Switchboard builders need a main switch for low voltage boards in factories and hospitals: a withdrawable three-pole air circuit breaker, with the cradle that stays in the board. It must clear overloads and faults with no outside supply, and close at the same speed whoever works it. One person cranks it between connected, test and disconnected positions. It must refuse to move while closed, cover the live parts once disconnected, and take a padlock.

The board fixes these interfaces:
- Busbar ends are 100 mm wide, with four M12 bolts at 50 x 40 mm.
- Phases are 126 mm apart, in rows 136 and 250 mm above the floor.
- The floor takes four M10 bolts at 280 x 150 mm; earth is M10.
- The crank is a 10 mm hexagon.
- Control is 24 V DC, on 4.8 mm push-on sleeves.

The maker is a switchgear works with sheet metal and moulding shops. Its mould tools take at most three slides, and assembly is by hand.

| Need | Target or limit |
|---|---|
| Rating | 690 V, 50 Hz, 2000 A |
| Short circuit, IEC 60947-2 | break 65 kA; carry 55 kA for 1 s |
| Impulse | 12 kV |
| Heat at 2000 A | 400 W |
| Room when connected, with terminals | 480 wide x 510 high x 520 mm deep |
| Mass with cradle | 120 kg |
| Closing after the order | 100 ms |
| Ready to close again | 10 s |
| Hand effort without supply | 250 N |
| Push to open or close | 50 N |
| Crank torque | 10 N m |
| Control current, peak | 25 A |
| Works cost | EUR 2,400 |
| Volume | 4,000 a year |

# The design

**What 2000 A and 126 mm leave for copper**

The phase pitch settles the poles. Each bar on the breaker is 96 x 20 mm, which leaves 30 mm between neighbouring bars for two moulded walls and air. That section carries 2000 / 1920 = 1.0 A/mm². Half the thickness would double the bar's loss, and the heat limit is 400 W.

A 12 kV impulse asks for about 14 mm in air. The shutter steel therefore stays 15 mm from the bars, and the bare rear terminals stand 26 mm apart. With the shutters down, though, their steel tabs come within about 14 mm of the live jaws and must be trimmed.

The cradle's rear wall is moulded. A steel wall with six holes would close a magnetic ring round each phase and heat up.

**Mechanism in front, not beside**

The mechanism could stand beside the poles or in front of them. Its two walls alone are 70 mm across. Beside the poles they would take the overall width from 434 to 504 mm, past the 480 limit. In front they use depth, which we have: window to terminal ends is 464.5 mm of 520. A 5 mm steel front plate separates the mechanism from the poles and carries both.

**Contacts meant to hold 55 kA**

A fault current pushes contacts apart with a force that grows with the square of the current in each point. One large contact would see eight times the total repulsion of eight equal ones. Each pole therefore has eight main fingers, each with its own spring, and two longer arcing fingers. Spring force is estimated at 1,000 N a pole. Each finger has a long tail below its pivot. The current loop drives the tail forward, and this presses the tip on. Whether springs and loop outweigh the repulsion at the first peak, 55 x 2.2 = 121 kA, must still be worked out.

The fingers take their current through braids, two each, about 35 mm² apiece: 2000 / 700 = 2.9 A/mm² if all ten fingers share alike, or 3.6 A/mm² if the main ones carry it all. A sliding hinge would add another contact to keep clean.

Main tips and pads are silver-nickel; arcing tips are tungsten-copper. The fixed arcing face stands 1.5 mm proud of the pads, so the arcing pair parts last. The arc then climbs into fourteen steel plates, 2.5 mm thick at 6.2 mm pitch. Gas leaves through slotted lids 76 mm below the roof, and a baffle keeps it off the busbars.

**One closing speed from a 24 V supply**

Closing needs about 44 J in some 30 ms, since contacts that meet slowly on a fault would weld. A solenoid doing that directly would draw 44 / 0.03 = 1.5 kW, or 61 A at 24 V, against 25 A allowed. So springs store the work, and the order only lets them go.

Two coaxial springs press on a drive lever, which twin cams push down. Seven handle strokes of 45° cover the 307° to the latch. A small geared motor does the same, one 15° tooth for each turn of its crank. At about 1,550 N of spring force, each cam roller carries 1,550 x 67 / 41 / 2 = 1.3 kN. A needle bearing with 2.75 kN static rating takes that. Cams, their rollers, the toggle's links and the pawls are case-hardened steel, because these contacts are narrow and struck hard.

The drive lever straightens a toggle, which turns one 22 mm main shaft for all three poles. The toggle's front end hangs on a separate trip lever. When that lever is released the toggle folds, whatever the closing side is doing.

Each latch is a 12 mm shaft cut to half round. To open, the button pushes 18 mm from the shaft's axis. With a friction of 0.15 under the pawl, and again where the shaft turns in the walls, it needs 2 x 0.15 x 6 / 18 = 0.1 of the pawl's force.

**Tripping without a supply**

A current transformer on each lower bar both measures the current and feeds the trip unit, which stores the energy for its own coil. One trip takes 24 x 12 x 0.01 = 2.9 J; how soon a breaker closed onto a fault has stored that is yet to be calculated. Air-cored coils beside them would measure large faults truly, but they add three windings. The cost aim ruled them out, but the iron cores read true only to 5 kA, so the unit cannot tell the 55 kA it must carry for 1 s from the 65 kA it must break. Each pole must have such a coil, to trip the breaker at once above 55 kA. The cast transformer fills its bay in the pole, so room for the coil has still to be found.

**Racking without jamming**

The moving part weighs about 66 kg and meets about 900 N at the jaws. A screw pushing it directly would have to sit off centre, since the mechanism fills the middle. At 78 mm off, it would twist the breaker on its rails with 70 N m. Instead the screw's nut pulls links that turn a cross shaft, and an arm at each side pushes on the cradle equally.

Travel is 50 mm in about 26 turns, with test at 35 mm. Near the end the links carry 900 x 33 / 19 = 1.6 kN, which needs about 5 N m on an M16 screw. Its 2.5° lead angle makes it self-locking. The nut is bronze.

Two milled runners pass over eight rollers, four a side. A step on each runner lifts the shutters as the breaker goes in. A 33° ramp in its place would leave them half open in the test position, with the jaws live behind them. The bars' ends leave the shutters' path at 27 mm of travel, and the upright step has the shutters fully down by 34 mm, just before test. It meets the shutter lever well below its pivot, and so lifts it without a slope.

**Locks that follow the parts they guard**

A bar hung on the main shaft drops across the crank socket as the contacts close. A second bar rides on the racking nut and keeps the breaker from closing between positions. The padlock slide draws a small shutter over part of the crank hole, enough to stop the hexagon.

**What 4,000 a year pays for**

Three identical poles turn 4,000 breakers into 12,000 of each pole part, so moulds pay. The shells are pressed from glass-filled polyester (BMC), which does not melt beside an arc. Each tool may have up to three slides, the shop's limit, so every hollow must draw out along one of those directions or as the tool opens, and the large ones carry draft.

Large sheet parts are laser-cut or punched and bent, as 4,000 pieces would not repay press tools. Small steel parts made in greater numbers are blanked. Bars and terminals are cut from flat copper and milled. Cover, shields and trip unit housing are flame-retardant PC-ABS.

Motor, microswitches, needle bearings, lined bushes, display, clips and screws are bought.

**Order of assembly**

1. Braze the tips. Build each pole in its open right shell, add the left shell, then drop in the arc chute.
2. Fit the racking screw to the front plate, then the poles, cross shaft, pan, cheeks and runners.
3. Add the main shaft, then the mechanism, built between its own walls, and the motor unit.
4. Fit the contact box, trip unit and cover.
5. Build the cradle round its rear wall and roll the breaker in. The racking catches ride in on the arms' pins and are screwed fast where these set them.

**Check against the brief**

- Rating and impulse: to be tested.
- Short circuit: not met with the iron-cored sensors alone; to be tested with the air-cored coils.
- Heat: estimated at 330 W; to be tested.
- Room when connected: met, 434 x 463 x 464.5 mm over screw heads, window and terminals. Disconnected, the breaker stands 50 mm further forward.
- Mass: 104 kg estimated; to be weighed.
- Closing time: about 80 ms estimated; to be tested.
- Ready again: 21 crank turns at 6 a second take 3.5 s unloaded, perhaps 5 s loaded; to be tested.
- Hand effort: an estimated 12 N m at a 107 mm grip radius is 112 N, and the handle's return spring adds about 10 N; to be tested.
- Push to open or close: to be tested.
- Crank torque: about 5 N m estimated; to be tested.
- Control current: one release coil at 15 A plus motor start at 6.6 A is 21.6 A, and switches on the main shaft keep the closing and opening coils from drawing their full current together. At 110% of 24 V the sum is 23.8 A of the 25 A allowed, and cold windings draw more: not shown until the coils' resistance is settled for that case.
- Board interfaces: met as drawn, at 50 x 40, 126, 136, 250 and 280 x 150 mm, but for the floor bolts' heads. The breaker's pan passes 7 mm above the floor sheet, so the M10 floor bolts, with heads 6.4 mm high, must go in without washers. Bent sheet can vary by more than the 0.6 mm left, so the pan must be raised or the buyer asked to take lower heads.
- Works cost: not costed; parts and hours must be priced against EUR 2,400 before release. The common pole and the cut copper bars serve it; the three added coils do not.
- Volume: the processes are chosen for 4,000 a year.

Some weak spots stay open. The braids bend to about 10 mm radius and need a life trial; if they fail it, they must be longer. The rear terminals are bare and rely on the cubicle, so the buyer must be asked whether it shrouds them. Each rail is reamed with its side plate, so the two stay a pair.

**Short-sighted sensors**

The sensors read true only to 2.5 times rated current. The air-cored coils that must see further are not in the model that follows yet, and they hold up its release.

design.py (build123d, millimetres) builds the pieces and their assembly, and ends with product, the parts list, where each made piece names the folder of its shop programs. Its other words: bodies: what moves as one, the first standing still; joins: how the copies of a body hold; joints: a tree, each at 0 in the pose drawn; after: joints that move first; stops: copies that meet at the end of a range; loops: pins that close a linkage; couples: gears, screws, belts and cables; followers: pushed along until they touch; springs: their two ends; cables: drawn only; order: each copy with the way it comes from, and how far; show: about six seconds of the product at work; along: threaded on before the wire is fixed; bends: pressed aside as the other moves; limbs: a latch, tab or flap that bends as part of its piece; yearly: how many are made in a year; spec: the ratings, loads, sizes and flows of such a product; drives: what moves each axis; tools: tool points with their payload; harnesses: wires and cables with their ends, holds and runs, cut to length; tolerances: datums, sizes and fits that matter, by piece. Part 1 of 7:

FILE: design.py
"""Withdrawable three-pole air circuit breaker, 2000 A, in its cradle: connected, open and discharged."""
import functools
import math

from build123d import *


DRAFT, DEEP_DRAFT = 0.5, 1
COVE, BLEND, ROOT = 1.5, 0.8, 0.5  # inside radii: of thick pressings, of mouldings, and of thin fins, seats and quenched steel
PRESS, TIGHT = 0.02, 0.04  # oversize of a pressed pin: a small, ground or knurled one, and one that is only turned
PLAY = 0.05  # comes off a running shaft
GATE_SINK = 0.6  # keeps a gate's vestige under a face that fits
RELIEF = (1.1, 1.2)  # what a groove at a ground shoulder takes off the diameter, and its width
EYE = 0.1  # an eye that turns on a pressed pin is reamed this much over
SIDES = (-1, 1)
CUT = Mode.SUBTRACT


def polar(centre, radius, angle):
    return (centre[0] + radius * math.cos(math.radians(angle)), centre[1] + radius * math.sin(math.radians(angle)))


def heading(a, b):
    return math.degrees(math.atan2(b[1] - a[1], b[0] - a[0]))


def slope(depth, draft=DRAFT):
    """What the draft comes to over this depth."""
    return abs(depth) * math.tan(math.radians(draft))


def seen_from(centre, point, angle=0):
    """A point in the frame of a lever that is pivoted at centre and turned by angle."""
    return polar((0, 0), math.dist(centre, point), heading(centre, point) - angle)


def carried(centre, point, angle):
    """Where a point of such a lever lies."""
    return polar(centre, math.hypot(*point), heading((0, 0), point) + angle)


def knee(a, from_a, b, from_b, side):
    """The joint of two links from a and b, left (1) or right (-1) of the line from a to b."""
    span = math.dist(a, b)
    return polar(a, from_a, heading(a, b) + side * math.degrees(math.acos((from_a**2 + span**2 - from_b**2) / (2 * from_a * span))))


# Pairs are (y, z) on what lies square to x, (x, z) on what faces the front, and (x, y) on what lies flat.
HUB = (0, 0)

# Cradle
WIDTH, DEPTH, HEIGHT, SIDE_T = 426, 368, 461, 3
INSIDE = WIDTH / 2 - SIDE_T
SIDE_NOTCH = (19.5, 115, 195.5)  # depth, bottom, top
SIDE_HOLES = {
    5: [(57, 203), *[(120.5, 145.5 + 10 * k) for k in range(5)]],
    6: [(256, 365.5), (256, 342), (256, 326), (156.5, 370.5), (142.5, 349.5), (142.5, 333.5), (197, 288.5), (85, 269), (114, 71)],
    6.5: [(6.5, 446.5), (59, 446.5), (70, 401.5), (46.5, 374), (31, 374), (33.5, 70.5)],
    9.5: [(70.5, 215.5)],
    15: [(45.5, 356), (277, 357.5), (274, 217.5), (44.5, 217)],
    31: [(337, 401.5), (331, 33.5)],
}
SIDE_WINDOWS = [(130, 310.5, 386.5, 446.5, 3), (55.5, 94, 162, 196, 1), (62, 77, 118.5, 133, 1), (288.5, 298, 165, 179, 1)]
SIDE_TEE = [(146, 200.5), (182.5, 200.5), (182.5, 188), (174, 188), (174, 153.5), (156.5, 153.5), (156.5, 188), (146, 188)]
SIDE_CRANKED_SLOT = [(95, 236), (78, 236), (59.5, 242.5), (50.5, 242.5), (50.5, 226), (66, 226), (84.5, 219.5), (95, 219.5)]
FLOOR_T, FLOOR_Y, FLOOR_FLANGE = 3, (7.5, 296), 42
FLOOR_BOLTS = [(22, 15), (275, 16)]
FLOOR_FIXINGS = [(s * 140, y) for s in SIDES for y in (75, 225)]
CATCH_SCREWS, CATCH_T = [(130.5, 35), (177, 15)], 6
RAIL_Y, RAIL_Z, RAIL_W, RAIL_T = (1, 276), (87, 112), 15, 3
ROLLER_D, ROLLER_Z = 22, 104.5
ROLLERS = [(y, ROLLER_Z) for y in (10, 113, 226.5, 267)]
RAIL_STUDS = [(y, 94.5) for y in (25.5, 49.5, 251)]
ROOF_T, ROOF_Z, ROOF_FLANGE = 1.5, 460, 13
FRONT_ROOF_Y, REAR_ROOF_Y = (123, 243), (246, 366)
FRONT_ROOF_SCREWS, REAR_ROOF_SCREWS = [(135, 452.5), (231, 452.5)], [(258, 452.5), (358, 452.5)]
ROOF_SLOTS, ROOF_SLOT_PITCH, ROOF_SLOT_ROWS = 47, 8, (284, 324)
BAFFLE_Y, BAFFLE_Z, BAFFLE_LEDGE, BAFFLE_RIBS, BAFFLE_PITCH = 354, 378.5, 282, 47, 8.2
BAFFLE_SCREWS = [(s * 150, 360.5) for s in SIDES]
CARRIER_Y, CARRIER_T, CARRIER_TAB, CARRIER_SCREW = (88, 121), 2, (425, 440), (112, 446)
WAYS, WAY_PITCH = 26, 8.5
WAY_X = [(k - (WAYS - 1) / 2) * WAY_PITCH for k in range(WAYS)]
FIN_X = [(k - WAYS / 2) * WAY_PITCH for k in range(WAYS + 1)]
STRIP_HALF, STRIP_Z, STRIP_FRONT, STRIP_WALL_Y, STRIP_FLOOR_Y, FIN_FRONT, FIN_TOP = 116.5, (425, 458), 56.5, 73, 75, 59, 451
STRIP_SCREWS = [(s * 120.5, 436) for s in SIDES]
TAB_W, TAB_T, TAB_Z, WIPE_Y, WIPE_W, LANCE_W = 4.8, 0.5, 440, 70, 2.8, 1.4  # push-on tabs 4.8 x 0.5
EARTH_X, EARTH_Y = -100, 215
LEAF_STUDS = [(EARTH_X + s * 8, 165) for s in SIDES]
EARTH_STUD, EARTH_TAB_Y, EARTH_TAB_HALF = (-165, 24), 306, 15  # stud M10 for the earth cable's lug

# Rear wall, jaws and shutters
POLE_PITCH = 126
POLE_X = [k * POLE_PITCH for k in (-1, 0, 1)]
LOWER_Z, UPPER_Z, BAR_T = 136, 250, 20
JAWS = [(x, z) for x in POLE_X for z in (LOWER_Z, UPPER_Z)]
REAR_Y, REAR_Z, REAR_BACK = (303, 362), (55, 373), 356
REAR_SCREWS = [(312, 326.5), (352, 326.5), (309, 65), (348, 65)]
TERMINAL_W, TERMINAL_Y = 100, (327, 442)
TERMINAL_HOLES = [(s * 25, TERMINAL_Y[1] - back) for s in SIDES for back in (20, 60)]  # bar end 100
JAW_FINGERS, JAW_PITCH, JAW_T, JAW_H, JAW_GROOVE_Y, JAW_GROOVE = 8, 11.5, 8, 10, 335, (3.2, 1.6, 0.4)
JAW_X = [(k - (JAW_FINGERS - 1) / 2) * JAW_PITCH for k in range(JAW_FINGERS)]
COMB_Y, COMB_SCREWS = 343, [(s * 23, 351) for s in SIDES]
SCREEN_T, SHUTTER_T, SHUTTER_Y, SHUTTER_H, SHUTTER_HALF, SHUTTER_LIFT = 2, 3, 294.8, 40, 193, 27
SHUTTER_Z = [z + 13.5 for z in (LOWER_Z, UPPER_Z)]  # lower edges, open
SHUTTER_SCREWS, AIR_GAP = [(188, 22), (188, 33)], 15  # the steel keeps this far from the live bars
SHUTTER_GUIDES, SHUTTER_GUIDE_L = [(200, 172), (200, 262)], 5
SHUTTER_BAR_Z = (157, 308)
SHUTTER_PIVOT, SHUTTER_NOSE_Y, SHUTTER_TIP_Y, SHUTTER_LEVER_X = (195, 150), 247, 288, 203
SHUTTER_ANCHOR, SHUTTER_HOOK_Y, SHUTTER_SPRING_X = (292, 200), 283, 202

# Chassis of the moving part
CHASSIS_HALF, CHASSIS_T, CHASSIS_Z = 192, 3, (10, 382)
CHASSIS_IN = CHASSIS_HALF - CHASSIS_T
PLATE_Y, PLATE_T, PAN_T = 112, 5, 4  # front face of the front plate
POLE_FRONT = PLATE_Y + PLATE_T
CHEEK_Y, CHEEK_TOP = (114, 276), 260
CHEEK_SCREWS = [(136, 94), (227, 26)]
PAN_SCREWS = [(x, 26) for x in (-165, -90, 20, 165)]
TIE_RODS = [(254, 220), (255, 52)]
BRIDGES = [((169, 209), (218, 236), 7), ((241, 269), (67, 80), 4)]  # y, z and height; the upper one takes the lifting plate
RUNNER_Y, RUNNER_Z, RUNNER_W, RUNNER_STEP = (60, 290), (ROLLER_Z + ROLLER_D / 2, 133), 17.5, (9.5, 269, 15.5)  # the step's inner side, face and depth
RUNNER_SCREWS, RUNNER_PIN, RUNNER_SEAT, COLLAR_H, COLLAR_D = [(y, 125.5) for y in (128, 158, 239)], (262, 124), 11.2, 2.2, 5
KEEPER_D = 14
KEEPER = (231, RAIL_Z[0] - 0.5 - KEEPER_D / 2)

# Poles
POLE_HALF, POLE_ROOM, POLE_BOTTOM, POLE_BACK, POLE_REAR = 62.9, 58, 105, 277, 289
POLE_SCREWS, POLE_FOOT = [(s * 46, z) for s in SIDES for z in (117, 245, 348)], 0.8
SHELL_SCREWS = [(126, 296), (251, 334), (276, 50)]
POLE_BLOCKS = [(0, POLE_BACK, POLE_BOTTOM, HEIGHT), (246, POLE_REAR, 37, 196), (246, 279, 190, 210), (246, POLE_REAR, 207, 286)]  # body, tail, waist, shoulder
POLE_CHAMBER = [(122, 239, 123, 282), (132, 239, 110, 282), (137, 239, 110, 292)]
SHELL_CORES = {  # by their depth; the short ones end before the lid's screws
    POLE_ROOM: [(122, 128, 305, 339), (248, 272, 284, 325), (245, 283, 266, 279), (248, 272, 343, 357), (259, 272, 362, 371), (245, 273, 168, 210),
                (264, 284, 213, 234), (244, 260, 229, 235), (251, 284, 62, 104)],
    40: [(122, 128, 355, 371), (248, 272, 362, 371)],
}
LINK_WINDOW = (12, 172, 222)  # half width, bottom, top
BAR_W, BAR_END, BAR_KEY, UPPER_FRONT, LOWER_FRONT = 96, 322, (277, 283, 4), 232, 226
SENSOR_Y, SENSOR_HALF_H = (245, 272), 26
RING_EYE, RING_BUILD, RING_HALF, RING_WRAP = (51.6, 17, 4), 3, 7, (1, 4)  # the sensor's core: half sizes and corner of its eye
RING_LEADS, SENSOR_PLUG = [(s * 1.5, sum(SENSOR_Y) / 2) for s in SIDES], (246, 92)
TIP_T = 3
CAGE_PIVOT, CAGE_PIN, CAGE_HALF, OVERTRAVEL = (205, 142), (-40, 56), 54, 2.5
FINGERS, FINGER_PITCH, FINGER_T, CAGE_WEB = 10, 8.6, 8, 4.3
FINGER_X = [(k - (FINGERS - 1) / 2) * FINGER_PITCH + CAGE_WEB * ((k > 5) - (k < 4)) for k in range(FINGERS)]
MAIN_X, ARCING_X = FINGER_X[:4] + FINGER_X[6:], FINGER_X[4:6]
PACKS = {"left fingers": MAIN_X[:4], "arcing fingers": ARCING_X, "right fingers": MAIN_X[4:]}
FINGER_EYE, FINGER_SWING = (5, 64), 6  # from the cage's pivot, closed; how far the pad has then turned the finger
FINGER_PIVOT, FINGER_REST = carried(HUB, FINGER_EYE, OVERTRAVEL), OVERTRAVEL - FINGER_SWING  # in the cage
FINGER_FACE = UPPER_FRONT - 2 * TIP_T - CAGE_PIVOT[0] - FINGER_EYE[0]
MAIN_TIP_Z, ARCING_TIP_Z = (38, 50), (59, 69)
PRESSURE_Z, PRESSURE_Y, TAIL_STOP, CAGE_BACK = 98, (-23, -1), -22, -30
BRAID_D, BRAIDS = 8, [  # place and heading on the finger, and on the lower bar's top or end
    ((5, -22), -10, (LOWER_FRONT + 5, LOWER_Z + BAR_T / 2), -60), ((-12.5, -58), 40, (LOWER_FRONT, LOWER_Z), -70)]
CHUTE_HALF, CHUTE_Y, CHUTE_Z = 59, (133, 243), (288, 376)
SPLITTERS, SPLITTER_PITCH, SPLITTER_T, SPLITTER_HALF, SPLITTER_Z = 14, 6.2, 2.5, 53, (298, 362)
GROOVE_Y = [141.5 + k * SPLITTER_PITCH for k in range(SPLITTERS + 1)]
LID_Y, LID_SLOTS, LID_PITCH = (120, 263), 17, 6.4
LID_SCREWS = [(s * 50, y) for s in SIDES for y in (126, 254)]

# Mechanism
WALL_IN, WALL_T, WALL_FRONT, WALL_TOP = 31, 4, 1, 278
WALL_OUT = WALL_IN + WALL_T
BOLT_CLIP_X = WALL_OUT + 0.3  # the opening bolt's end play takes up the scatter of both walls
WALL_SCREWS, WALL_FEET = [(48, z) for z in (40, 168, 284)], [(19, 100), (140, 177), (262, 292)]
PILLAR = (12, 269)
CORE_T, PLY_T, PLY_X = 8, 5, 4.2  # links on the centre plane, and the pairs beside them
PLY_OUT = PLY_X + PLY_T
MAIN, MAIN_D, MAIN_SWING, MAIN_HALF, CRANK_HUB = (97, 215), 22, 50, 143.5, 14.5
BLOCK_X, BLOCK_T, BLOCK_SCREW, BLOCK_FOOT = 145, 10, 23, 11
POLE_CRANK, TOGGLE_CRANK, SPRING_CRANK, LOCK_CRANK, FLAG_CRANK = (27, -75), (34, -122), (24, -125), (26, 160), (18, 190)  # radius, angle
POLE_PIN, TOGGLE_PIN, SPRING_PIN, LOCK_PIN, FLAG_PIN = (polar(MAIN, *c) for c in (POLE_CRANK, TOGGLE_CRANK, SPRING_CRANK, LOCK_CRANK, FLAG_CRANK))
SPRING_CRANK_X, FLAG_CRANK_X = 80, -45
POLE_LINK = round(math.dist(polar(MAIN, POLE_CRANK[0], POLE_CRANK[1] + MAIN_SWING), carried(CAGE_PIVOT, CAGE_PIN, -OVERTRAVEL)), 1)
CAGE_EYE = knee(CAGE_PIVOT, math.hypot(*CAGE_PIN), POLE_PIN, POLE_LINK, -1)
CAGE_OPEN = heading(CAGE_PIVOT, CAGE_EYE) - heading(HUB, CAGE_PIN)
FINGER_PIN, FINGER_LEAN = carried(CAGE_PIVOT, FINGER_PIVOT, CAGE_OPEN), CAGE_OPEN + FINGER_REST
TRIP, TRIP_ARM, TRIP_SWING, TRIP_RIM, TRIP_FACE, TRIP_HEEL, TRIP_AXLE_D = (47, 210), (31, -126), 45, 36, 80, 130, 12
TRIP_OVERRUN, TRIP_RAKE, CROSS_PIN_D = 1, 6, 8
TRIP_STOP = polar(polar(TRIP, 24, TRIP_HEEL + TRIP_OVERRUN), CROSS_PIN_D / 2, TRIP_HEEL + TRIP_OVERRUN + 90)
FRONT_LINK, REAR_LINK, KNEE_ROLLER_D, KNEE_GAP = 32, 47, 18, 1.5
HOOK_LATCHED, HOOK_PIN = polar(TRIP, *TRIP_ARM), polar(TRIP, TRIP_ARM[0], TRIP_ARM[1] - TRIP_SWING)
KNEE = knee(HOOK_PIN, FRONT_LINK, TOGGLE_PIN, REAR_LINK, -1)
KNEE_RESET = knee(HOOK_LATCHED, FRONT_LINK, TOGGLE_PIN, REAR_LINK, -1)  # the rear link stays 18 degrees short of its crank's dead centre
KNEE_CLOSED = knee(HOOK_LATCHED, FRONT_LINK, polar(MAIN, TOGGLE_CRANK[0], TOGGLE_CRANK[1] + MAIN_SWING), REAR_LINK, 1)  # past centre
CRANK_EYE, BUFFER_D = 9, 14
CRANK_FLANK = TOGGLE_CRANK[1] - math.degrees(math.acos((CRANK_HUB - CRANK_EYE) / TOGGLE_CRANK[0]))
BUFFER = polar(polar(MAIN, CRANK_HUB + BUFFER_D / 2, CRANK_FLANK), 17, CRANK_FLANK + 90)
DRIVE, DRIVE_SWING, DRIVE_X, ROLLER_ARM, SPRING_ARM, CAM_ROLLER_D = (12, 160), 38, 14, (42, -74), (76, 0), 18
CAM_ROLLER, SPRING_EYE = polar(DRIVE, *ROLLER_ARM), polar(DRIVE, *SPRING_ARM)
SPRING_FOOT, SPRING_D, SPRING_BASE_T, SPRING_CAP_T, SPRING_ROLLER_D = (65.6, 34), 38, 14, 4, 22
SPRING_LEAN = heading(SPRING_FOOT, SPRING_EYE)
CLOSING_ENDS = SPRING_FOOT, polar(SPRING_EYE, -SPRING_ROLLER_D / 2 - SPRING_CAP_T, SPRING_LEAN)
BASE_HOLES = [(s * 12, -SPRING_BASE_T / 2) for s in SIDES]
BASE_SCREWS = [carried(SPRING_FOOT, p, SPRING_LEAN - 90) for p in BASE_HOLES]
CAM, CAM_X, CAM_T, CAM_DWELL, CAM_CREST, CHARGED, CAM_NOSE = (48, 114), 21.9, 7.8, 6, 295, 307, 313
CAM_FALL, LEVER_OVERRUN, SQUEEZE = 0.45, 3.4, 1  # degrees of the drive lever from the crest to the latch, and into its buffer; mm by which the rubbers are pressed
CAM_BRAKE = polar(CAM, math.dist(CAM, polar(DRIVE, ROLLER_ARM[0], ROLLER_ARM[1] - DRIVE_SWING)) + (BUFFER_D - CAM_ROLLER_D) / 2 - SQUEEZE, 224)
NEEDLES_X = DRIVE_X + PLY_T + 0.4
CAM_BODY_D, CAM_SEAT, CAM_END, CAM_TAIL = 20, (18, 16), (15, 12.5), (12, 9.5)  # diameter, across the flats
STUD, STUD_THREAD, STOP_RADIUS, STOP_LEAD, STOP_D, STOP_ARM_X, STOP_ARM_T, CLOSING_PAWL_X = (40, 175), 8.5, 18, 25, 8, 42.2, 8, 36
STOP_ANGLE = heading(CAM, STUD) - STOP_LEAD - CHARGED
CLOSING_NOSE = knee(STUD, 38.3, polar(CAM, STOP_RADIUS, STOP_ANGLE + CHARGED), STOP_D, -1)
OPENING_PAWL, NOSE_R = (27, 255), 4
NOSE_LATCHED = polar(polar(TRIP, TRIP_RIM - 2, TRIP_FACE), NOSE_R, TRIP_FACE + TRIP_RAKE - 90)
PAWL_LIFT = heading(OPENING_PAWL, knee(OPENING_PAWL, math.dist(OPENING_PAWL, NOSE_LATCHED), TRIP, TRIP_RIM + NOSE_R, 1)) - heading(OPENING_PAWL, NOSE_LATCHED)
LATCH_SPRING_L, RESET_SPRING_L, HOOK_D, PEG_D, LUG_R = 35, 53, 1.6, 4, 3.5
OPENING_BOLT, CLOSING_BOLT, BOLT_D, BOLT_TURN, BOLT_GAP = (84, 264), (14, 229), 12, 20, 0.3
PADDLE_ANGLE, PADDLE_L, PADDLE_T, PADDLE_W, BOLT_HUB, BOLT_PIN, BOLT_REST, BOLT_SWING = -80, 21, 5, 6, 9, (2.5, 16), 3, 24
OPENING_STOPS, CLOSING_STOPS = (
    [carried(bolt, (12, s * (PADDLE_T + PEG_D) / 2), first + (s > 0) * BOLT_SWING) for s in SIDES]
    for bolt, first in ((OPENING_BOLT, PADDLE_ANGLE - BOLT_TURN), (CLOSING_BOLT, PADDLE_ANGLE - BOLT_SWING)))
OPENING_NOTCH, CLOSING_NOTCH = ((-5, 9), heading(OPENING_BOLT, OPENING_PAWL)), ((CLOSING_PAWL_X - 0.5, CLOSING_PAWL_X + PLY_T + 0.5), heading(CLOSING_BOLT, STUD))
RATCHET_X, RATCHET_T, RATCHET_TEETH, RATCHET_R, RATCHET_IDLE = -59, 11.6, 24, (27, 32.6), (4, 5, 6)
PAWL_RADIUS, PAWL_TRAIL, PAWL_T, DRIVING_TIP, HOLDING_TIP = 44, 35, 4, 185, 245
DRIVING_PAWL, HOLDING_PAWL = (polar(CAM, PAWL_RADIUS, tip - PAWL_TRAIL) for tip in (DRIVING_TIP, HOLDING_TIP))
HANDLE_X, HANDLE_W, HANDLE_Z, HANDLE_Y, HANDLE_SWING = -62, 20, (60, 230), (-17, -1), 50
GRIP_PINS, HANDLE_BUSH_X = [(-7, 165), (-7, 205)], HANDLE_X + PLY_T / 2 - 6
HANDLE_STOP, HANDLE_HOOK, HANDLE_ANCHOR, HANDLE_SPRING_X = (42, 85), polar(CAM, 44, 17), (94, 70), -71
HANDLE_STUD, HANDLE_STOP_D, HANDLE_NOSE_D = polar(CAM, *HANDLE_STOP), 20, 6
FLAG_R, FLAG_T, CONTACT_FLAG_X, SPRING_FLAG_X, TELL_CRANK = 55.5, 3, -39, 42, (24, -70)
TELL_PIN = polar(DRIVE, *TELL_CRANK)
OPENING_ANCHOR, OPENING_SPRING_X = (20, 150), 96
OPENING_SPRING_L, HANDLE_SPRING_L = math.dist(SPRING_PIN, OPENING_ANCHOR) - 8, math.dist(HANDLE_HOOK, HANDLE_ANCHOR) - 7
TRIP_PEG, TRIP_SPRING_X, BOLT_SPRING_X = (28, 100), -16.5, (12.5, 27.5)
DRIVING_LUG, HOLDING_LUG = (11, 20), (11, 200)
CLOSING_ARM = heading(STUD, CLOSING_NOSE)
TRIP_HOOK, CLOSING_HOOK = polar(TRIP, TRIP_PEG[0], TRIP_PEG[1] - TRIP_SWING), polar(STUD, 30, CLOSING_ARM)
DRIVING_HOOK, HOLDING_HOOK = polar(DRIVING_PAWL, *DRIVING_LUG), polar(HOLDING_PAWL, *HOLDING_LUG)
BOLT_HOOKS = polar(OPENING_BOLT, PADDLE_L, PADDLE_ANGLE - BOLT_REST), polar(CLOSING_BOLT, PADDLE_L, PADDLE_ANGLE)
TRIP_ANCHOR, PAWL_ANCHOR = polar(TRIP_HOOK, RESET_SPRING_L + PEG_D, 173.5), polar(BOLT_HOOKS[0], RESET_SPRING_L + (PEG_D + PADDLE_T) / 2, 155)
BOLT_ANCHOR = polar(BOLT_HOOKS[1], LATCH_SPRING_L + (PEG_D + PADDLE_T) / 2, -17)
DRIVING_ANCHOR, HOLDING_ANCHOR = (polar(hook, LATCH_SPRING_L + PEG_D / 2 + LUG_R, way) for hook, way in ((DRIVING_HOOK, 114), (HOLDING_HOOK, 293)))
CLOSING_LUG_R = 6.5
CLOSING_ANCHOR, CLOSING_REST = (polar(CLOSING_HOOK, reach + PEG_D / 2 + CLOSING_LUG_R, way) for reach, way in ((LATCH_SPRING_L, 35), (0, -5)))
SHELF_Y, SHELF_Z, SHELF_T, SHELF_SCREWS = (33, 55), 226.5, 2, [(38.5, 269), (49.5, 269)]
COIL_L, COIL_W, COIL_AXIS, COIL_T, COIL_REACH, COIL_STROKE, COIL_SCREW = 42, 28, 17.5, 3, 29, 7, 9
COIL_X, COIL_Y, PUSH_ROD = (-101, -68, 68), 49, (4, 40)  # trip, shunt, closing; the rod is not magnetic
PLUNGER_D, CORE_NECK, CORE_END, WINDING_D, BOBBIN_D = 12, 10, COIL_L / 2 + 1, 24, 14.6
AUX_X, AUX_COUNT, AUX_CAM_D, AUX_THROW, AUX_ANGLE, AUX_SCREWS = -109, 4, 29, (2.1, 130), 245, [(-55, 184), (-55, 196)]
SWITCH_L, SWITCH_H, SWITCH_T, SWITCH_HOLES, SWITCH_PLUNGER = 27.8, 15.9, 10.3, [(-11.1, 5.15), (11.1, -5.15)], (6.3, 10.75)  # V3 size
SWITCH_TABS = {"com": ((-9, -SWITCH_H / 2 - 8), (0, -1)), "nc": ((SWITCH_L / 2 + 8, 4.5), (1, 0)), "no": ((SWITCH_L / 2 + 8, -1.5), (1, 0))}  # tip, and the way it points
LIMIT_ANGLE, LIMIT_R, LIMIT_LOBE = 115, (34, 35.8), (148, 171)  # the plunger's tip, free and pressed
AUX, LIMIT = (carried(shaft, (tip + SWITCH_PLUNGER[1], SWITCH_PLUNGER[0]), way) for shaft, tip, way in ((MAIN, 13.6, AUX_ANGLE), (CAM, LIMIT_R[0], LIMIT_ANGLE)))
AUX_HOLES, LIMIT_HOLES = ([carried(switch, (-v, -u), way) for u, v in SWITCH_HOLES] for switch, way in ((AUX, AUX_ANGLE), (LIMIT, LIMIT_ANGLE)))

# Anti-pump
PUMP_X, CLOSING_CRANK, PUMP_CRANK, PUMP_DROP, HORN_ANGLE = 44.7, (17, 100), (28, 149), 4.8, 206
PUMP_CRANK_X = PUMP_X + PAWL_T / 2 + 0.3
TREAD_BEND, TREAD_Y, TREAD_Z = 6, (58, 78), 206.5
PUMP_PIVOT = polar(CLOSING_BOLT, *CLOSING_CRANK)
PUMP_LUG = (43, 3)
PUMP_HOOK = carried(PUMP_PIVOT, PUMP_LUG, -PUMP_DROP)
PUMP_ANCHOR = polar(PUMP_HOOK, LATCH_SPRING_L + PEG_D / 2 + LUG_R, 140)
ROCKER_PIN, ROCKER_PIN_D, ROCKER_X, ROCKER_T, ROCKER_SWING, ROCKER_SPRING_X = (81, 246), 6, (47.9, 76), 3, 24, 88
ROCKER_ANCHOR = (ROCKER_PIN[0] - ROCKER_PIN_D / 2 - LATCH_SPRING_L - LUG_R, ROCKER_PIN[1])

# Motor operator
PINION, WHEEL, SHIFT, BACKLASH, WHEEL_T = 12, 60, 0.35, 0.05, 7  # teeth of module 1
OUTPUT, LAY, MOTOR = ((73, 62 + k * (PINION + WHEEL) / 2) for k in range(3))
GEAR_X, GEAR_PLATE_T, GEAR_PILLARS, WHEEL_X = (-119, -99), 3, [(37, 70), (96, 31), (96, 146)], (-116, -108)
MOTOR_X, GEAR_FACE = GEAR_X[0] - GEAR_PLATE_T, GEAR_X[1] + GEAR_PLATE_T
MOTOR_SHAFT_D, MOTOR_BOSS_D, MOTOR_TAB, MOTOR_HOLES, FOOT_SCREWS = 3.175, 13, 11.8, [(s * 12.5, 0) for s in SIDES], [(-135, 50), (-135, 98)]
MOTOR_SCREWS = [carried(MOTOR, hole, 0) for hole in MOTOR_HOLES]
MOTOR_LEVER_X, MOTOR_CRANK, MOTOR_CRANK_T, MOTOR_IDLE = -82, (11, -128), 6, (8,)
MOTOR_PIN, MOTOR_RATCHET_X = polar(OUTPUT, *MOTOR_CRANK), MOTOR_LEVER_X - 0.5 - RATCHET_T / 2
MOTOR_PAWL_X = MOTOR_LEVER_X - 0.5 - PAWL_T / 2
LIMIT_CAM_X = MOTOR_RATCHET_X - PAWL_T
FLAT_PLAY = 0.08  # comes off the flats, in the broached bores
CAM_FLATS = [  # across, shoulder, end
    (across - FLAT_PLAY, *span) for (_, across), *span in (
        (CAM_TAIL, MOTOR_RATCHET_X + RATCHET_T / 2, LIMIT_CAM_X - 2.6), (CAM_END, RATCHET_X + RATCHET_T, RATCHET_X - 0.3),
        (CAM_SEAT, -CAM_X, -CAM_X - CAM_T), (CAM_SEAT, CAM_X, CAM_X + CAM_T), (CAM_END, STOP_ARM_X, STOP_ARM_X + STOP_ARM_T))
]

# Racking
SCREW, SCREW_D, SCREW_PITCH, SCREW_FRONT, SOCKET = (78, 60), 16, 2, 2, (10, 12)
CROSS, CROSS_D, CROSS_END, CROSS_SWING = (180, 58), 20, (19, 16), 117
RACK_ARM, RACK_CRANK, RACK_LINK, ARM_PIN_D, ARM_X, ARM_T = (36, -113), (30, -150), 112, 14, 194, 6
ARM_PIN, RACK_PIN = polar(CROSS, *RACK_ARM), polar(CROSS, *RACK_CRANK)
RACK_TRAVEL, TEST_TRAVEL = CROSS[0] + RACK_ARM[0] - ARM_PIN[0], 35
TEST_SWING = -math.degrees(math.acos((ARM_PIN[0] + TEST_TRAVEL - CROSS[0]) / RACK_ARM[0])) - RACK_ARM[1]
NUT_IN, NUT_TEST, NUT_OUT = (
    y - math.sqrt(RACK_LINK**2 - (SCREW[1] - z) ** 2) for y, z in (polar(CROSS, RACK_CRANK[0], RACK_CRANK[1] + swing) for swing in (0, TEST_SWING, CROSS_SWING)))
NUT, NUT_HALF, NUT_L, NUT_PIN_D, RACK_LINK_T = (NUT_IN, SCREW[1]), 16, 18, 6, 4
SCREW_COLLAR = (NUT_IN - NUT_L / 2 - 3, NUT_IN - NUT_L / 2)
SCREW_THREAD = (SCREW_COLLAR[1] + 3, NUT_OUT + NUT_L / 2)
LUG_Y = SCREW_COLLAR[0] - 1.6  # rear face of the screw's front bearing plate
TAIL_Y = (POLE_FRONT + 2.6, POLE_FRONT + 18)  # the screw's M10 end
BRACKET_X, BRACKET_T, BRACKET_SCREWS = 109, 3, [(126, 50), (126, 145)]
POINTER_PIVOT, POINTER_X, LOCK_GUIDE, LOCK_T = (22, 47), 116, (70, 112), 3
FEELER_X, FEELER_LIFT, FEELER_ANGLE, FEELER_GUIDES = BRACKET_X + BRACKET_T + 0.2, 5, -40, [(67, 95), (67, 147)]  # the position bar

# Front
COVER_HALF, COVER_Z, COVER_FRONT, COVER_BACK, COVER_BOW, COVER_T = 135.5, (18, 377), -19.5, 46, 1020, 2.8
PANEL_HALF, SEAM_W, SEAM_DEEP = 113, 1.2, 0.8
HANDLE_SLOT = (HANDLE_X - 11, HANDLE_X + 11, 43, 244)
SEAMS_ACROSS = [
    *[(-COVER_HALF - 2, HANDLE_SLOT[0], z) for z in (227, 255)],
    *[(HANDLE_SLOT[1], PANEL_HALF, z) for z in (73, 98, 110, 170, 185, 227, 255)],
]
SEAMS_UPRIGHT = [(-PANEL_HALF, 10, 272), (PANEL_HALF, 10, 272), (HANDLE_SLOT[0], 244, 272), (36.5, 73, 110), (13, 98, 110), (6, 41, 73)]
FLUTE_Z, FLUTE_DEEP = [23 + 4.5 * k for k in range(5)], 0.6
BUTTON_X, BUTTON_Z, BUTTON_W, BUTTON_H, BUTTON_Y, BUTTON_TRAVEL = 24.5, 241, 29, 28, (-17.5, -10), 7
STEM_Z, STEM_D, STEM_FRONT, STEM_GUIDE_Y, WELL_BACK = ROCKER_PIN[1], 5, -14, 64, 4
OPENING_PADDLES = [  # x and angle, released
    *[(x, PADDLE_ANGLE) for x in (*COIL_X[:2], -BUTTON_X, BOLT_SPRING_X[0])], (PUMP_X, HORN_ANGLE), (FEELER_X + LOCK_T / 2, FEELER_ANGLE),
]
CLOSING_PADDLES = [(BOLT_SPRING_X[1], PADDLE_ANGLE - BOLT_TURN), (PUMP_CRANK_X + PADDLE_W / 2, CLOSING_CRANK[1] - BOLT_TURN)]
KNOCKOUTS = [(0, 234), (0, 248)]
FLAG_WINDOW = (10, 38, 170, 185)
RESET, RESET_W, RESET_H, RESET_TRAVEL = (-101, 264.5), 11, 5, 3
PRONG_X, PRONG_D, PRONG_Y, TONGUE_X, TONGUE_T, TONGUE_ROOT, TONGUE_LIFT = -2.5, 3, 16, (2, RESET_W / 2), 2, -9.5, 3.3  # the trip indicator's
PADLOCK_WELL, PADLOCK_Z, PADLOCK_BACK, PADLOCK_TRAVEL = (11, 31, 52, 71), 62, -6, 10
PADLOCK_X, PADLOCK_PIN = sum(PADLOCK_WELL[:2]) / 2, (17, PADLOCK_BACK + PADLOCK_TRAVEL + 6.5)
GATE_T, GATE_Y, GATE_Z, GATE_TRAVEL, GATE_BAR_Y, GATE_HOOK = 1.5, -10.5, 57.5, 8.5, (-3, 4), (-3.2, -9.6)  # the crank socket's shutter
SPIGOT_D, SPIGOT_END = 5.2, GATE_Y + GATE_T + 0.3
GATE_POSTS = [(49, 67), (59, 67), (GATE_HOOK[0] - LUG_R - LATCH_SPRING_L - SPIGOT_D / 2, GATE_Z)]
POSITION_WINDOW, POSITION_TICKS = (114, 123, 48, 69), (52.5, 60.5, 63)  # connected, test, disconnected
COVER_RIBS = (85, 135, 212, 283)
WINDOW_T, WINDOW_Z, WINDOW_OPENING, WINDOW_SEAT = 3, (272, 376), (-25, 81, 297, 366), -13.8
WINDOW_SCREWS = [(s * 128, 332) for s in SIDES]
SHIELD_Y, SHIELD_Z, SHIELD_IN, SHIELD_T, SHIELD_WALL = (40, 113), (12, 382), 136.7, 3, 2.6
SHIELD_SCREW, SHIELD_PEG, SHIELD_KNOCKOUT = (157, 277), (157, 98.5), (81, 231)
PEG_END, PEG_SEAT = 50.5, 53
SHIELD_SIDE_SCREWS, SHIELD_SEAT = [(101, z) for z in (27, 253, 365)], CHASSIS_HALF - 0.6
SHIELD_RIBS = (55, 140, 190, 240, 325)
BOX_HALF, BOX_Y, BOX_TOP, BOX_CEILING, BOX_T, BOX_SEAT = 130.5, (40.5, 111), 424, 421, 2.5, 385
BOX_SCREWS = [(s * 123, 103.5) for s in SIDES]
BLADE_Y, BLADE_T, BLADE_TIP = (65, 108), 0.8, 409.5
UNIT_HALF, UNIT_Z, UNIT_FRONT, UNIT_SPLIT, UNIT_BACK, BOARD_T = 122, (294, 372), -15.5, 0, 40, 1.6
UNIT_MIDDLE, UNIT_BRACKET_T, UNIT_BRACKET_X, UNIT_BRACKET_PITCH = sum(UNIT_Z) / 2, 2, (96, 132), 44
CASE_SCREWS, UNIT_FIXINGS = ([(s * x, UNIT_MIDDLE + k * UNIT_BRACKET_PITCH / 2) for s in SIDES for k in SIDES] for x in UNIT_BRACKET_X)
UNIT_SCREWS = [(s * 113, z) for s in SIDES for z in (302.5, 363.5)]
BOARD_HALF, BOARD_CORNER = (UNIT_HALF - 3, UNIT_Z[1] - UNIT_MIDDLE - 3), 2
DISPLAY, TEST_FLAP, RATING_PLUG = (-17, 64, 316, 351), (86, 93, 300, 322), (97, 117, 311, 346)
KEY_Z = (299.5, 313)
KEYS = [  # left and right at the foot, right and left at the top
    (-18, -7, 7, -18), (0, 28, 15.5, 12.5), (31.5, 34.5, 47, 19), (40, 65, 65, 54),
]
KEY_MAT, MAT_T = (KEYS[0][0] - 2, KEYS[-1][1] + 2, KEY_Z[0] - 2, KEY_Z[1] + 2), 1.5
MODULE_SEAMS, MODULE_Z = (-93, -68, -43, -19), 355
PLUG_BAY, PLUG_BAY_Y, PLUG_X, PLUG_Z = (-86.5, -23, 320), 10, (-75, -52, -33), 308  # supply and data, sensors, trip coil
UNIT_PINS = ("+24V", "GND", "BUS_A", "BUS_B", "GND"), ("S1K", "S1L", "S2K", "S2L", "S3K", "S3L"), ("STORE", "TRIP")
KEY_PROPS, PLUG_PROPS = (3, 45), [(x, 317) for x in (-64, -40)]  # behind and before the board
RATING, RATING_PITCH, RATING_Y = (sum(RATING_PLUG[:2]) / 2, sum(RATING_PLUG[2:]) / 2), 10.16, -7.5

# Wiring
GROMMET, GROMMET_D, MOUNT_H, MOUNT_T, MOUNT_SCREW = (164, 92), 12, 5.1, 2, (0, -10)
REAR_TIES = {"r1": (-100, 92, 180), "r2": (26, 92, 180), "r3": (138, 92, 180)}  # x, z and the bundle's heading
FRONT_TIES = {"s1": (164, 140, 90), "s2": (164, 260, 90), "s3": (110, 290, 0), "s4": (0, 305, 0),
              "t1": (28, 358, 0), "t2": (0, 358, 0), "t3": (-28, 358, 0), "t4": (-72, 322, 90), "t5": (-108, 288, 0)}
SHELF_TIE = (COIL_X[0] - COIL_W / 2 - 4, 50, 216)
RESISTOR, RESISTOR_BODY, RESISTOR_LUG, RESISTOR_HOLES, RESISTOR_FOOT = (-152, 268), (13.6, 9), (24, 7.3), [(s * 9.15, s * 9.9) for s in SIDES], 2.6
RESISTOR_SCREWS = [carried(RESISTOR, hole, 0) for hole in RESISTOR_HOLES]

# Standard parts: head diameter and height; outside diameter and thickness of clips
PAN_HEADS = {3: (5.6, 2.4), 4: (8, 3.1), 5: (9.5, 3.7), 6: (12, 4.6), 2.9: (5.5, 2.4), 3.5: (6.6, 2.9), 4.2: (8, 3.5), 4.8: (9.1, 4)}
CAP_HEADS = {3: (5.5, 3), 5: (8.5, 5)}
M10_FLATS, M10_HEAD, M10_NUT, M10_WASHER, M5_WASHER = 16, 6.4, 8.4, (10.5, 20, 2), (5.3, 10, 1)
CLIPS = {3.2: (7, 0.6), 4: (9, 0.7), 6: (12, 0.7), 8: (16, 1), 9: (18.5, 1.1)}

# Needle bearing HK0808 in the cam rollers: 1.3 kN on each, of a static 2.75
NEEDLE_BEARING_BORE = 8  # shaft diameter, inside the needles
NEEDLE_BEARING_OD = 12  # outside diameter, once pressed in
NEEDLE_BEARING_L = 8  # width
NEEDLE_BEARING_NEEDLE = 1.5  # needle diameter
NEEDLE_BEARING_N = 15  # needles
NEEDLE_BEARING_WALL = 0.5  # cup wall


# Features of sketches


def outline(*corners, r=0, mode=Mode.ADD):
    """A polygon; a corner's third number, or else r, is its radius."""
    runs, clockwise = [], sum(a[0] * b[1] - a[1] * b[0] for a, b in zip(corners, corners[1:] + corners[:1])) < 0
    corners = corners[::-1] if clockwise else corners
    for before, corner, after in zip(corners[-1:] + corners[:-1], corners, corners[1:] + corners[:1]):
        at, radius = Vector(corner[:2]), corner[2] if len(corner) > 2 else r
        back, on = ((Vector(p[:2]) - at).normalized() for p in (before, after))
        half = math.acos(max(-1, back.dot(on))) / 2
        crown = at + (back + on).normalized() * (radius / math.sin(half) - radius) if radius else at
        runs.append((at + back * (radius / math.tan(half)), crown, at + on * (radius / math.tan(half))))
    edges = []
    for run, following in zip(runs, runs[1:] + runs[:1]):
        if (run[0] - run[2]).length > 1e-6:
            edges.append(Edge.make_three_point_arc(*run))
        if (run[2] - following[0]).length > 1e-6:
            edges.append(Edge.make_line(run[2], following[0]))
    face = Face(Wire(edges))
    add(face if face.normal_at().Z > 0 else -face, mode=mode)


def rect(u0, u1, v0, v1, r=0, mode=Mode.ADD):
    outline((u0, v0), (u1, v0), (u1, v1), (u0, v1), r=r, mode=mode)


def discs(d, *centres, mode=Mode.ADD):
    with Locations(*centres):
        Circle(d / 2, mode=mode)


def holes(d, *centres):
    discs(d, *centres, mode=CUT)


def limb(a, ra, b, rb, mode=Mode.ADD):
    """Two circles and the tangents between them."""
    way, spread = heading(a, b), math.degrees(math.acos((ra - rb) / math.dist(a, b)))
    heel = [polar(a, ra, way + t) for t in (spread, 180, -spread)]
    toe = [polar(b, rb, way + t) for t in (-spread, 0, spread)]
    add(Face(Wire([Edge.make_three_point_arc(*heel), Edge.make_line(heel[2], toe[0]), Edge.make_three_point_arc(*toe), Edge.make_line(toe[2], heel[0])])), mode=mode)


def sector(r0, r1, a0, a1, mode=Mode.ADD):
    """Part of a ring about the origin."""
    outer = [polar(HUB, r1, a) for a in (a0, (a0 + a1) / 2, a1)]
    inner = [polar(HUB, r0, a) for a in (a1, (a0 + a1) / 2, a0)]
    add(Face(Wire([Edge.make_three_point_arc(*outer), Edge.make_line(outer[2], inner[0]), Edge.make_three_point_arc(*inner), Edge.make_line(inner[2], outer[0])])), mode=mode)


def band(t, r, *path):
    """The section of a bent strip of thickness t along its middle line, with inner radius r."""
    left, right = [], []
    for k, point in enumerate(path):
        come = heading(*path[max(k - 1, 0):][:2])
        turn = (heading(*path[min(k, len(path) - 2):][:2]) - come + 180) % 360 - 180
        for side, edge in ((1, left), (-1, right)):
            radius = 0 if abs(turn) < 1e-6 else r if side * turn > 0 else r + t
            edge.append((*polar(point, t / 2 / math.cos(math.radians(turn / 2)), come + turn / 2 + side * 90), radius))
    outline(*right, *left[::-1])


def flatted(d, across, mode=Mode.ADD):
    """A circle with two flats."""
    with BuildSketch(mode=Mode.PRIVATE) as shape:
        Circle(d / 2)
        Rectangle(d, across, mode=Mode.INTERSECT)
    add(shape.sketch, mode=mode)


def ease(section, r):
    """Rounds the corners that are left on an outline."""
    rim = list(section.face().outer_wire().order_edges())
    kinks = [a @ 1 for a, b in zip(rim, rim[1:] + rim[:1]) if (a % 1).get_angle(b % 0) > 15]
    fillet([v for v in section.vertices() if any((kink - Vector(v)).length < 1e-4 for kink in kinks)], r)


def teeth(count, shift):
    """A gear of module 1 and 20 degrees."""
    pressure, step, rim = math.radians(20), 360 / count, []
    root, tip = count / 2 + shift - 1.25, count / 2 + shift + 1

    def flank(r, side, middle):
        roll = math.acos(min(count / 2 * math.cos(pressure) / r, 1))
        half = (math.pi / 2 + 2 * shift * math.tan(pressure) - BACKLASH) / count + math.tan(pressure) - pressure - math.tan(roll) + roll
        return Vector(polar(HUB, r, middle + side * math.degrees(half)))

    for middle in (k * step for k in range(count)):
        rising, falling = ([flank(root + (tip - root) * k / 5, side, middle) for k in range(6)] for side in SIDES)
        rim += [
            Edge.make_spline(rising), Edge.make_three_point_arc(rising[-1], polar(HUB, tip, middle), falling[-1]),
            Edge.make_spline(falling[::-1]), Edge.make_three_point_arc(falling[0], polar(HUB, root, middle + step / 2), flank(root, -1, middle + step)),
        ]
    add(Face(Wire(rim)))


# Features of parts: each runs along an axis from start to end, and narrows that way by taper


def prism(axis, start, end, section, taper=0, mode=Mode.ADD):
    plane = {"x": Plane.YZ.offset(start), "y": Plane.XZ.offset(-start), "z": Plane.XY.offset(start)}[axis]
    with BuildPart(mode=Mode.PRIVATE) as tool:
        extrude(section.sketch, abs(end - start), dir=(0, 0, 1), taper=taper)
    solid = tool.part if (end > start) != (axis == "y") else tool.part.mirror(Plane.XY)
    add(solid.moved(plane.location), mode=mode)


def pad(axis, start, end, *rects, taper=0, mode=Mode.ADD):
    with BuildSketch() as section:
        for sizes in rects:
            rect(*sizes)
    prism(axis, start, end, section, taper, mode)


def pocket(axis, start, end, *rects, taper=0):
    pad(axis, start, end, *rects, taper=taper, mode=CUT)


def hollow(axis, start, end, r, *rects, root=0, taper=DRAFT, mode=CUT):
    """Pockets of a moulding: drafted, then rounded by r in their corners and by root round their floors."""
    way = getattr(Axis, axis.upper())
    with BuildPart(mode=Mode.PRIVATE) as cores:
        pad(axis, start, end, *rects, taper=taper)
        fillet(cores.edges().group_by(way)[1], r)
        if root:
            fillet(cores.edges().group_by(way)[-(end > start)], root)
    add(cores.part, mode=mode)


def inside_corners(part):
    """The edges along which two faces meet in a hollow."""
    sides = {}
    for face in part.faces():
        for edge in face.edges():
            sides.setdefault(edge, []).append((face.normal_at(edge @ 0.5), edge % 0.5))
    return ShapeList(edge for edge, met in sides.items() if met[0][0].cross(met[-1][0]).dot(met[0][1]) < -0.5)


def boss(axis, start, end, d, *centres, taper=0, mode=Mode.ADD):
    with BuildSketch() as section:
        discs(d, *(centres or [HUB]))
    prism(axis, start, end, section, taper, mode)


def drill(axis, start, end, d, *centres, taper=0):
    boss(axis, start, end, d, *centres, taper=taper, mode=CUT)


def drafted(side, start, end, left, right):
    """A side view between two x, which narrows along y from start to end."""
    with BuildPart(mode=Mode.PRIVATE) as tool:
        prism("x", left, right, side)
        pad("y", start, end, (left, right, -HEIGHT, HEIGHT), taper=DRAFT, mode=Mode.INTERSECT)
    return tool.part


def about(centre, half_u, half_v, r=0):
    return (centre[0] - half_u, centre[0] + half_u, centre[1] - half_v, centre[1] + half_v, r)


def both(points):
    return [(s * u, v) for s in SIDES for u, v in points]


def blank(t, section):
    """A flat piece, from x = 0 to t."""
    with BuildPart() as part:
        prism("x", 0, t, section)
    return part.part


def turned(start, *steps, bore=0, lead=0.4):
    """A round piece along z from start; each step is a diameter and the z at which it ends."""
    points, z = [], start
    for d, end in steps:
        points += [(d / 2, z), (d / 2, end)]
        z = end
    (first, _), (last, _) = points[0], points[-1]
    if lead:
        points = [(first - lead, start), (first, start + lead), *points[1:-1], (last, z - lead), (last - lead, z)]
    with BuildPart() as part:
        with BuildSketch(Plane.XZ):
            outline((bore / 2, start), *points, (bore / 2, z))
        revolve(axis=Axis.Z)
    return part.part


def grooved(d, at, groove):
    """The steps of a shaft up to and through a clip's groove."""
    return (d, at), (groove, at + CLIPS[groove][1] + 0.05)


def relieved(start, *steps):
    """A turned piece whose steps include a relief, with that rounded."""
    with BuildPart() as part:
        add(turned(start, *steps))
        fillet(part.faces().filter_by(GeomType.CYLINDER).filter_by(lambda face: abs(face.bounding_box().size.Z - RELIEF[1]) < 0.01).edges().filter_by(GeomType.CIRCLE), ROOT)
    return part.part


def coil_spring(outer, wire, length):
    with BuildPart() as part:
        boss("z", 0, length, outer)
        drill("z", 0, length, outer - 2 * wire)
    return part.part


def other_hand(piece):
    with BuildPart() as part:
        add(piece)
        mirror(about=Plane.YZ, mode=Mode.REPLACE)
    return part.part


# Standard parts


def make_pan_screw(d, length):
    """ISO 7045, or a pan-head tapping screw where d is such a size."""
    head, high = PAN_HEADS[d]
    tip, point = (0.38 * d, 0.12 * d) if d == int(d) else (0.1 * d, 0.8 * d)
    with BuildPart() as part:
        with BuildSketch(Plane.XZ):
            outline((0, -length), (tip, -length), (d / 2, point - length), (d / 2, 0), (head / 2, 0), (head / 2, high, 0.6 * high), (0, high))
        revolve(axis=Axis.Z)
        pocket("z", high, 0.3 * high, about(HUB, 0.27 * head, 0.06 * head), about(HUB, 0.06 * head, 0.27 * head))
    return part.part


def make_cap_screw(d, length):
    head, high = CAP_HEADS[d]
    with BuildPart() as part:
        add(turned(-length, (d, 0), (head, high)))
        with BuildSketch(Plane.XY.offset(high)):
            RegularPolygon(max(d - 1, 2.5) / 2, 6, major_radius=False)
        extrude(amount=-0.55 * high, mode=CUT)
    return part.part


def make_countersunk_screw(d, length):
    with BuildPart() as part:
        with BuildSketch(Plane.XZ):
            outline((0, -length), (d / 2, -length), (d / 2, -0.62 * d), (1.12 * d, 0), (0, 0))
        revolve(axis=Axis.Z)
        with BuildSketch():
            RegularPolygon(0.3 * d, 6, major_radius=False)
        extrude(amount=-0.44 * d, mode=CUT)
    return part.part


def hexagon(across, length, bore=0):
    with BuildPart() as part:
        with BuildSketch():
            RegularPolygon(across / 2, 6, major_radius=False)
            if bore:
                holes(bore, HUB)
        extrude(amount=length)
    return part.part


def make_floor_nut():
    return hexagon(8, 4.7, 5)

def make_gear_pillar():
    return hexagon(7, GEAR_X[1] - GEAR_X[0], 4)


def make_earth_nut():
    return hexagon(M10_FLATS, M10_NUT, 10)


def make_earth_bolt():
    with BuildPart() as part:
        add([hexagon(M10_FLATS, M10_HEAD), turned(-35, (10, M10_HEAD), lead=0.6)])
    return part.part


def make_screw_nut():
    with BuildPart() as part:
        add([make_earth_nut(), turned(M10_NUT, (15, M10_NUT + 3), bore=10, lead=0)])
    return part.part


def make_washer(bore, outer, t):
    return turned(0, (outer, t), bore=bore, lead=0)


def make_clip(groove):
    outer, t = CLIPS[groove]
    with BuildPart() as part:
        with BuildSketch():
            discs(outer, HUB)
            holes(groove, HUB)
            rect(0, outer, -0.42 * groove, 0.42 * groove, mode=CUT)
        extrude(amount=t)
    return part.part


def make_bush(bore, outer, length, flange):
    wall = (outer - bore) / 2
    return turned(wall - length, (outer, 0), (flange, wall), bore=bore, lead=0.2)


def make_needle_bearing_cup():
    with BuildPart() as cup:
        Cylinder(NEEDLE_BEARING_OD / 2, NEEDLE_BEARING_L)
        fillet(cup.edges().filter_by(GeomType.CIRCLE), 0.8 * NEEDLE_BEARING_WALL)  # drawn and rolled over
        Cylinder(NEEDLE_BEARING_OD / 2 - NEEDLE_BEARING_WALL, NEEDLE_BEARING_L - 2 * NEEDLE_BEARING_WALL, mode=Mode.SUBTRACT)
        Cylinder(NEEDLE_BEARING_BORE / 2 + 0.2 * NEEDLE_BEARING_NEEDLE, NEEDLE_BEARING_L, mode=Mode.SUBTRACT)  # the lips keep the cage in
    return Pos(0, 0, NEEDLE_BEARING_L / 2) * cup.part


def make_needle_bearing_needles():
    middle, room = (NEEDLE_BEARING_BORE + NEEDLE_BEARING_NEEDLE) / 2, NEEDLE_BEARING_L - 2 * NEEDLE_BEARING_WALL
    with BuildPart() as needles:
        Cylinder(middle + 0.25 * NEEDLE_BEARING_NEEDLE, room - 0.2)  # the cage
        Cylinder(middle - 0.2 * NEEDLE_BEARING_NEEDLE, room, mode=Mode.SUBTRACT)
        with PolarLocations(middle, NEEDLE_BEARING_N):
            Cylinder(NEEDLE_BEARING_NEEDLE / 2 - 0.01, room - 0.4 * NEEDLE_BEARING_NEEDLE - 0.6)
    return Pos(0, 0, NEEDLE_BEARING_L / 2) * needles.part


def make_dowel(d, length):
    return turned(0, (d, length), lead=0.3)


def make_peg(length):
    """A grooved pin with a neck for a spring's hook, about that neck."""
    return turned(2 - length, (PEG_D, -0.6), (2.4, 0.6), (PEG_D, 2), lead=0.3)


def make_roll_pin(d, length):
    with BuildPart() as part:
        add(turned(-length / 2, (d, length / 2), bore=0.6 * d, lead=0.1 * d))
        pocket("z", -length / 2, length / 2, (-0.06 * d, 0.06 * d, -d, 0))
    return part.part


def make_motor_case():
    with BuildPart() as part:
        add(turned(-53, (MOTOR_BOSS_D, -50), (34.8, -43), (35.8, 0), (MOTOR_BOSS_D, 4.5)))
        drill("z", 4.5, -5.5, MOTOR_SHAFT_D + 0.04)
        drill("z", 0, -6, 3, *MOTOR_HOLES)
        pad("z", -50, -56, *[about((s * MOTOR_TAB, 0), 0.2, 1.8) for s in SIDES])
        pocket("z", -6, -18, *[about((0, s * 17.9), 6.3, 2) for s in SIDES])
    return part.part


def make_motor_shaft():
    return turned(-5.4, (MOTOR_SHAFT_D, 13), lead=0.2)


def make_auxiliary_switch():
    mid, end, foot = SWITCH_T / 2, SWITCH_L / 2, -SWITCH_H / 2
    with BuildPart() as part:
        pad("z", 0, SWITCH_T, about(HUB, end, -foot, 1))
        drill("z", 0, SWITCH_T, 3.1, *SWITCH_HOLES)
        drill("y", -foot, 2, 3.4, (SWITCH_PLUNGER[0], mid))
        pad("z", mid - TAB_W / 2, mid + TAB_W / 2, *[about((x - 4 * u, y - 4 * v), abs(4 * u) or TAB_T / 2, abs(4 * v) or TAB_T / 2) for (x, y), (u, v) in SWITCH_TABS.values()])
    return part.part


def make_switch_plunger():
    with BuildPart() as part:
        boss("y", SWITCH_PLUNGER[1] - 6, SWITCH_PLUNGER[1], 3.2, (SWITCH_PLUNGER[0], SWITCH_T / 2))
        fillet(part.edges().group_by(Axis.Y)[-1], 1)
    return part.part


# Cradle


def make_side_plate():
    deep, low, high = SIDE_NOTCH
    with BuildSketch() as flat:
        outline((0, 0, 3), (DEPTH, 0, 5), (DEPTH, HEIGHT, 3), (0, HEIGHT, 5), (0, high, 3), (deep, high, 3), (deep, low, 5), (0, low, 5))
        for d, centres in SIDE_HOLES.items():
            holes(d, *centres)
        for window in SIDE_WINDOWS:
            rect(*window, mode=CUT)
        outline(*SIDE_TEE, r=1, mode=CUT)
        outline(*SIDE_CRANKED_SLOT, r=2, mode=CUT)
        rect(CARRIER_Y[0] - 0.5, CARRIER_Y[0] + CARRIER_T + 0.5, CARRIER_TAB[0], CARRIER_TAB[1] + 0.3, mode=CUT)
        holes(5.5, *FLOOR_BOLTS, *CATCH_SCREWS, *REAR_SCREWS)
        holes(4.5, *FRONT_ROOF_SCREWS, *REAR_ROOF_SCREWS, CARRIER_SCREW)
        holes(8, *ROLLERS, SHUTTER_ANCHOR)
        holes(12, *RAIL_STUDS)
    return blank(SIDE_T, flat)
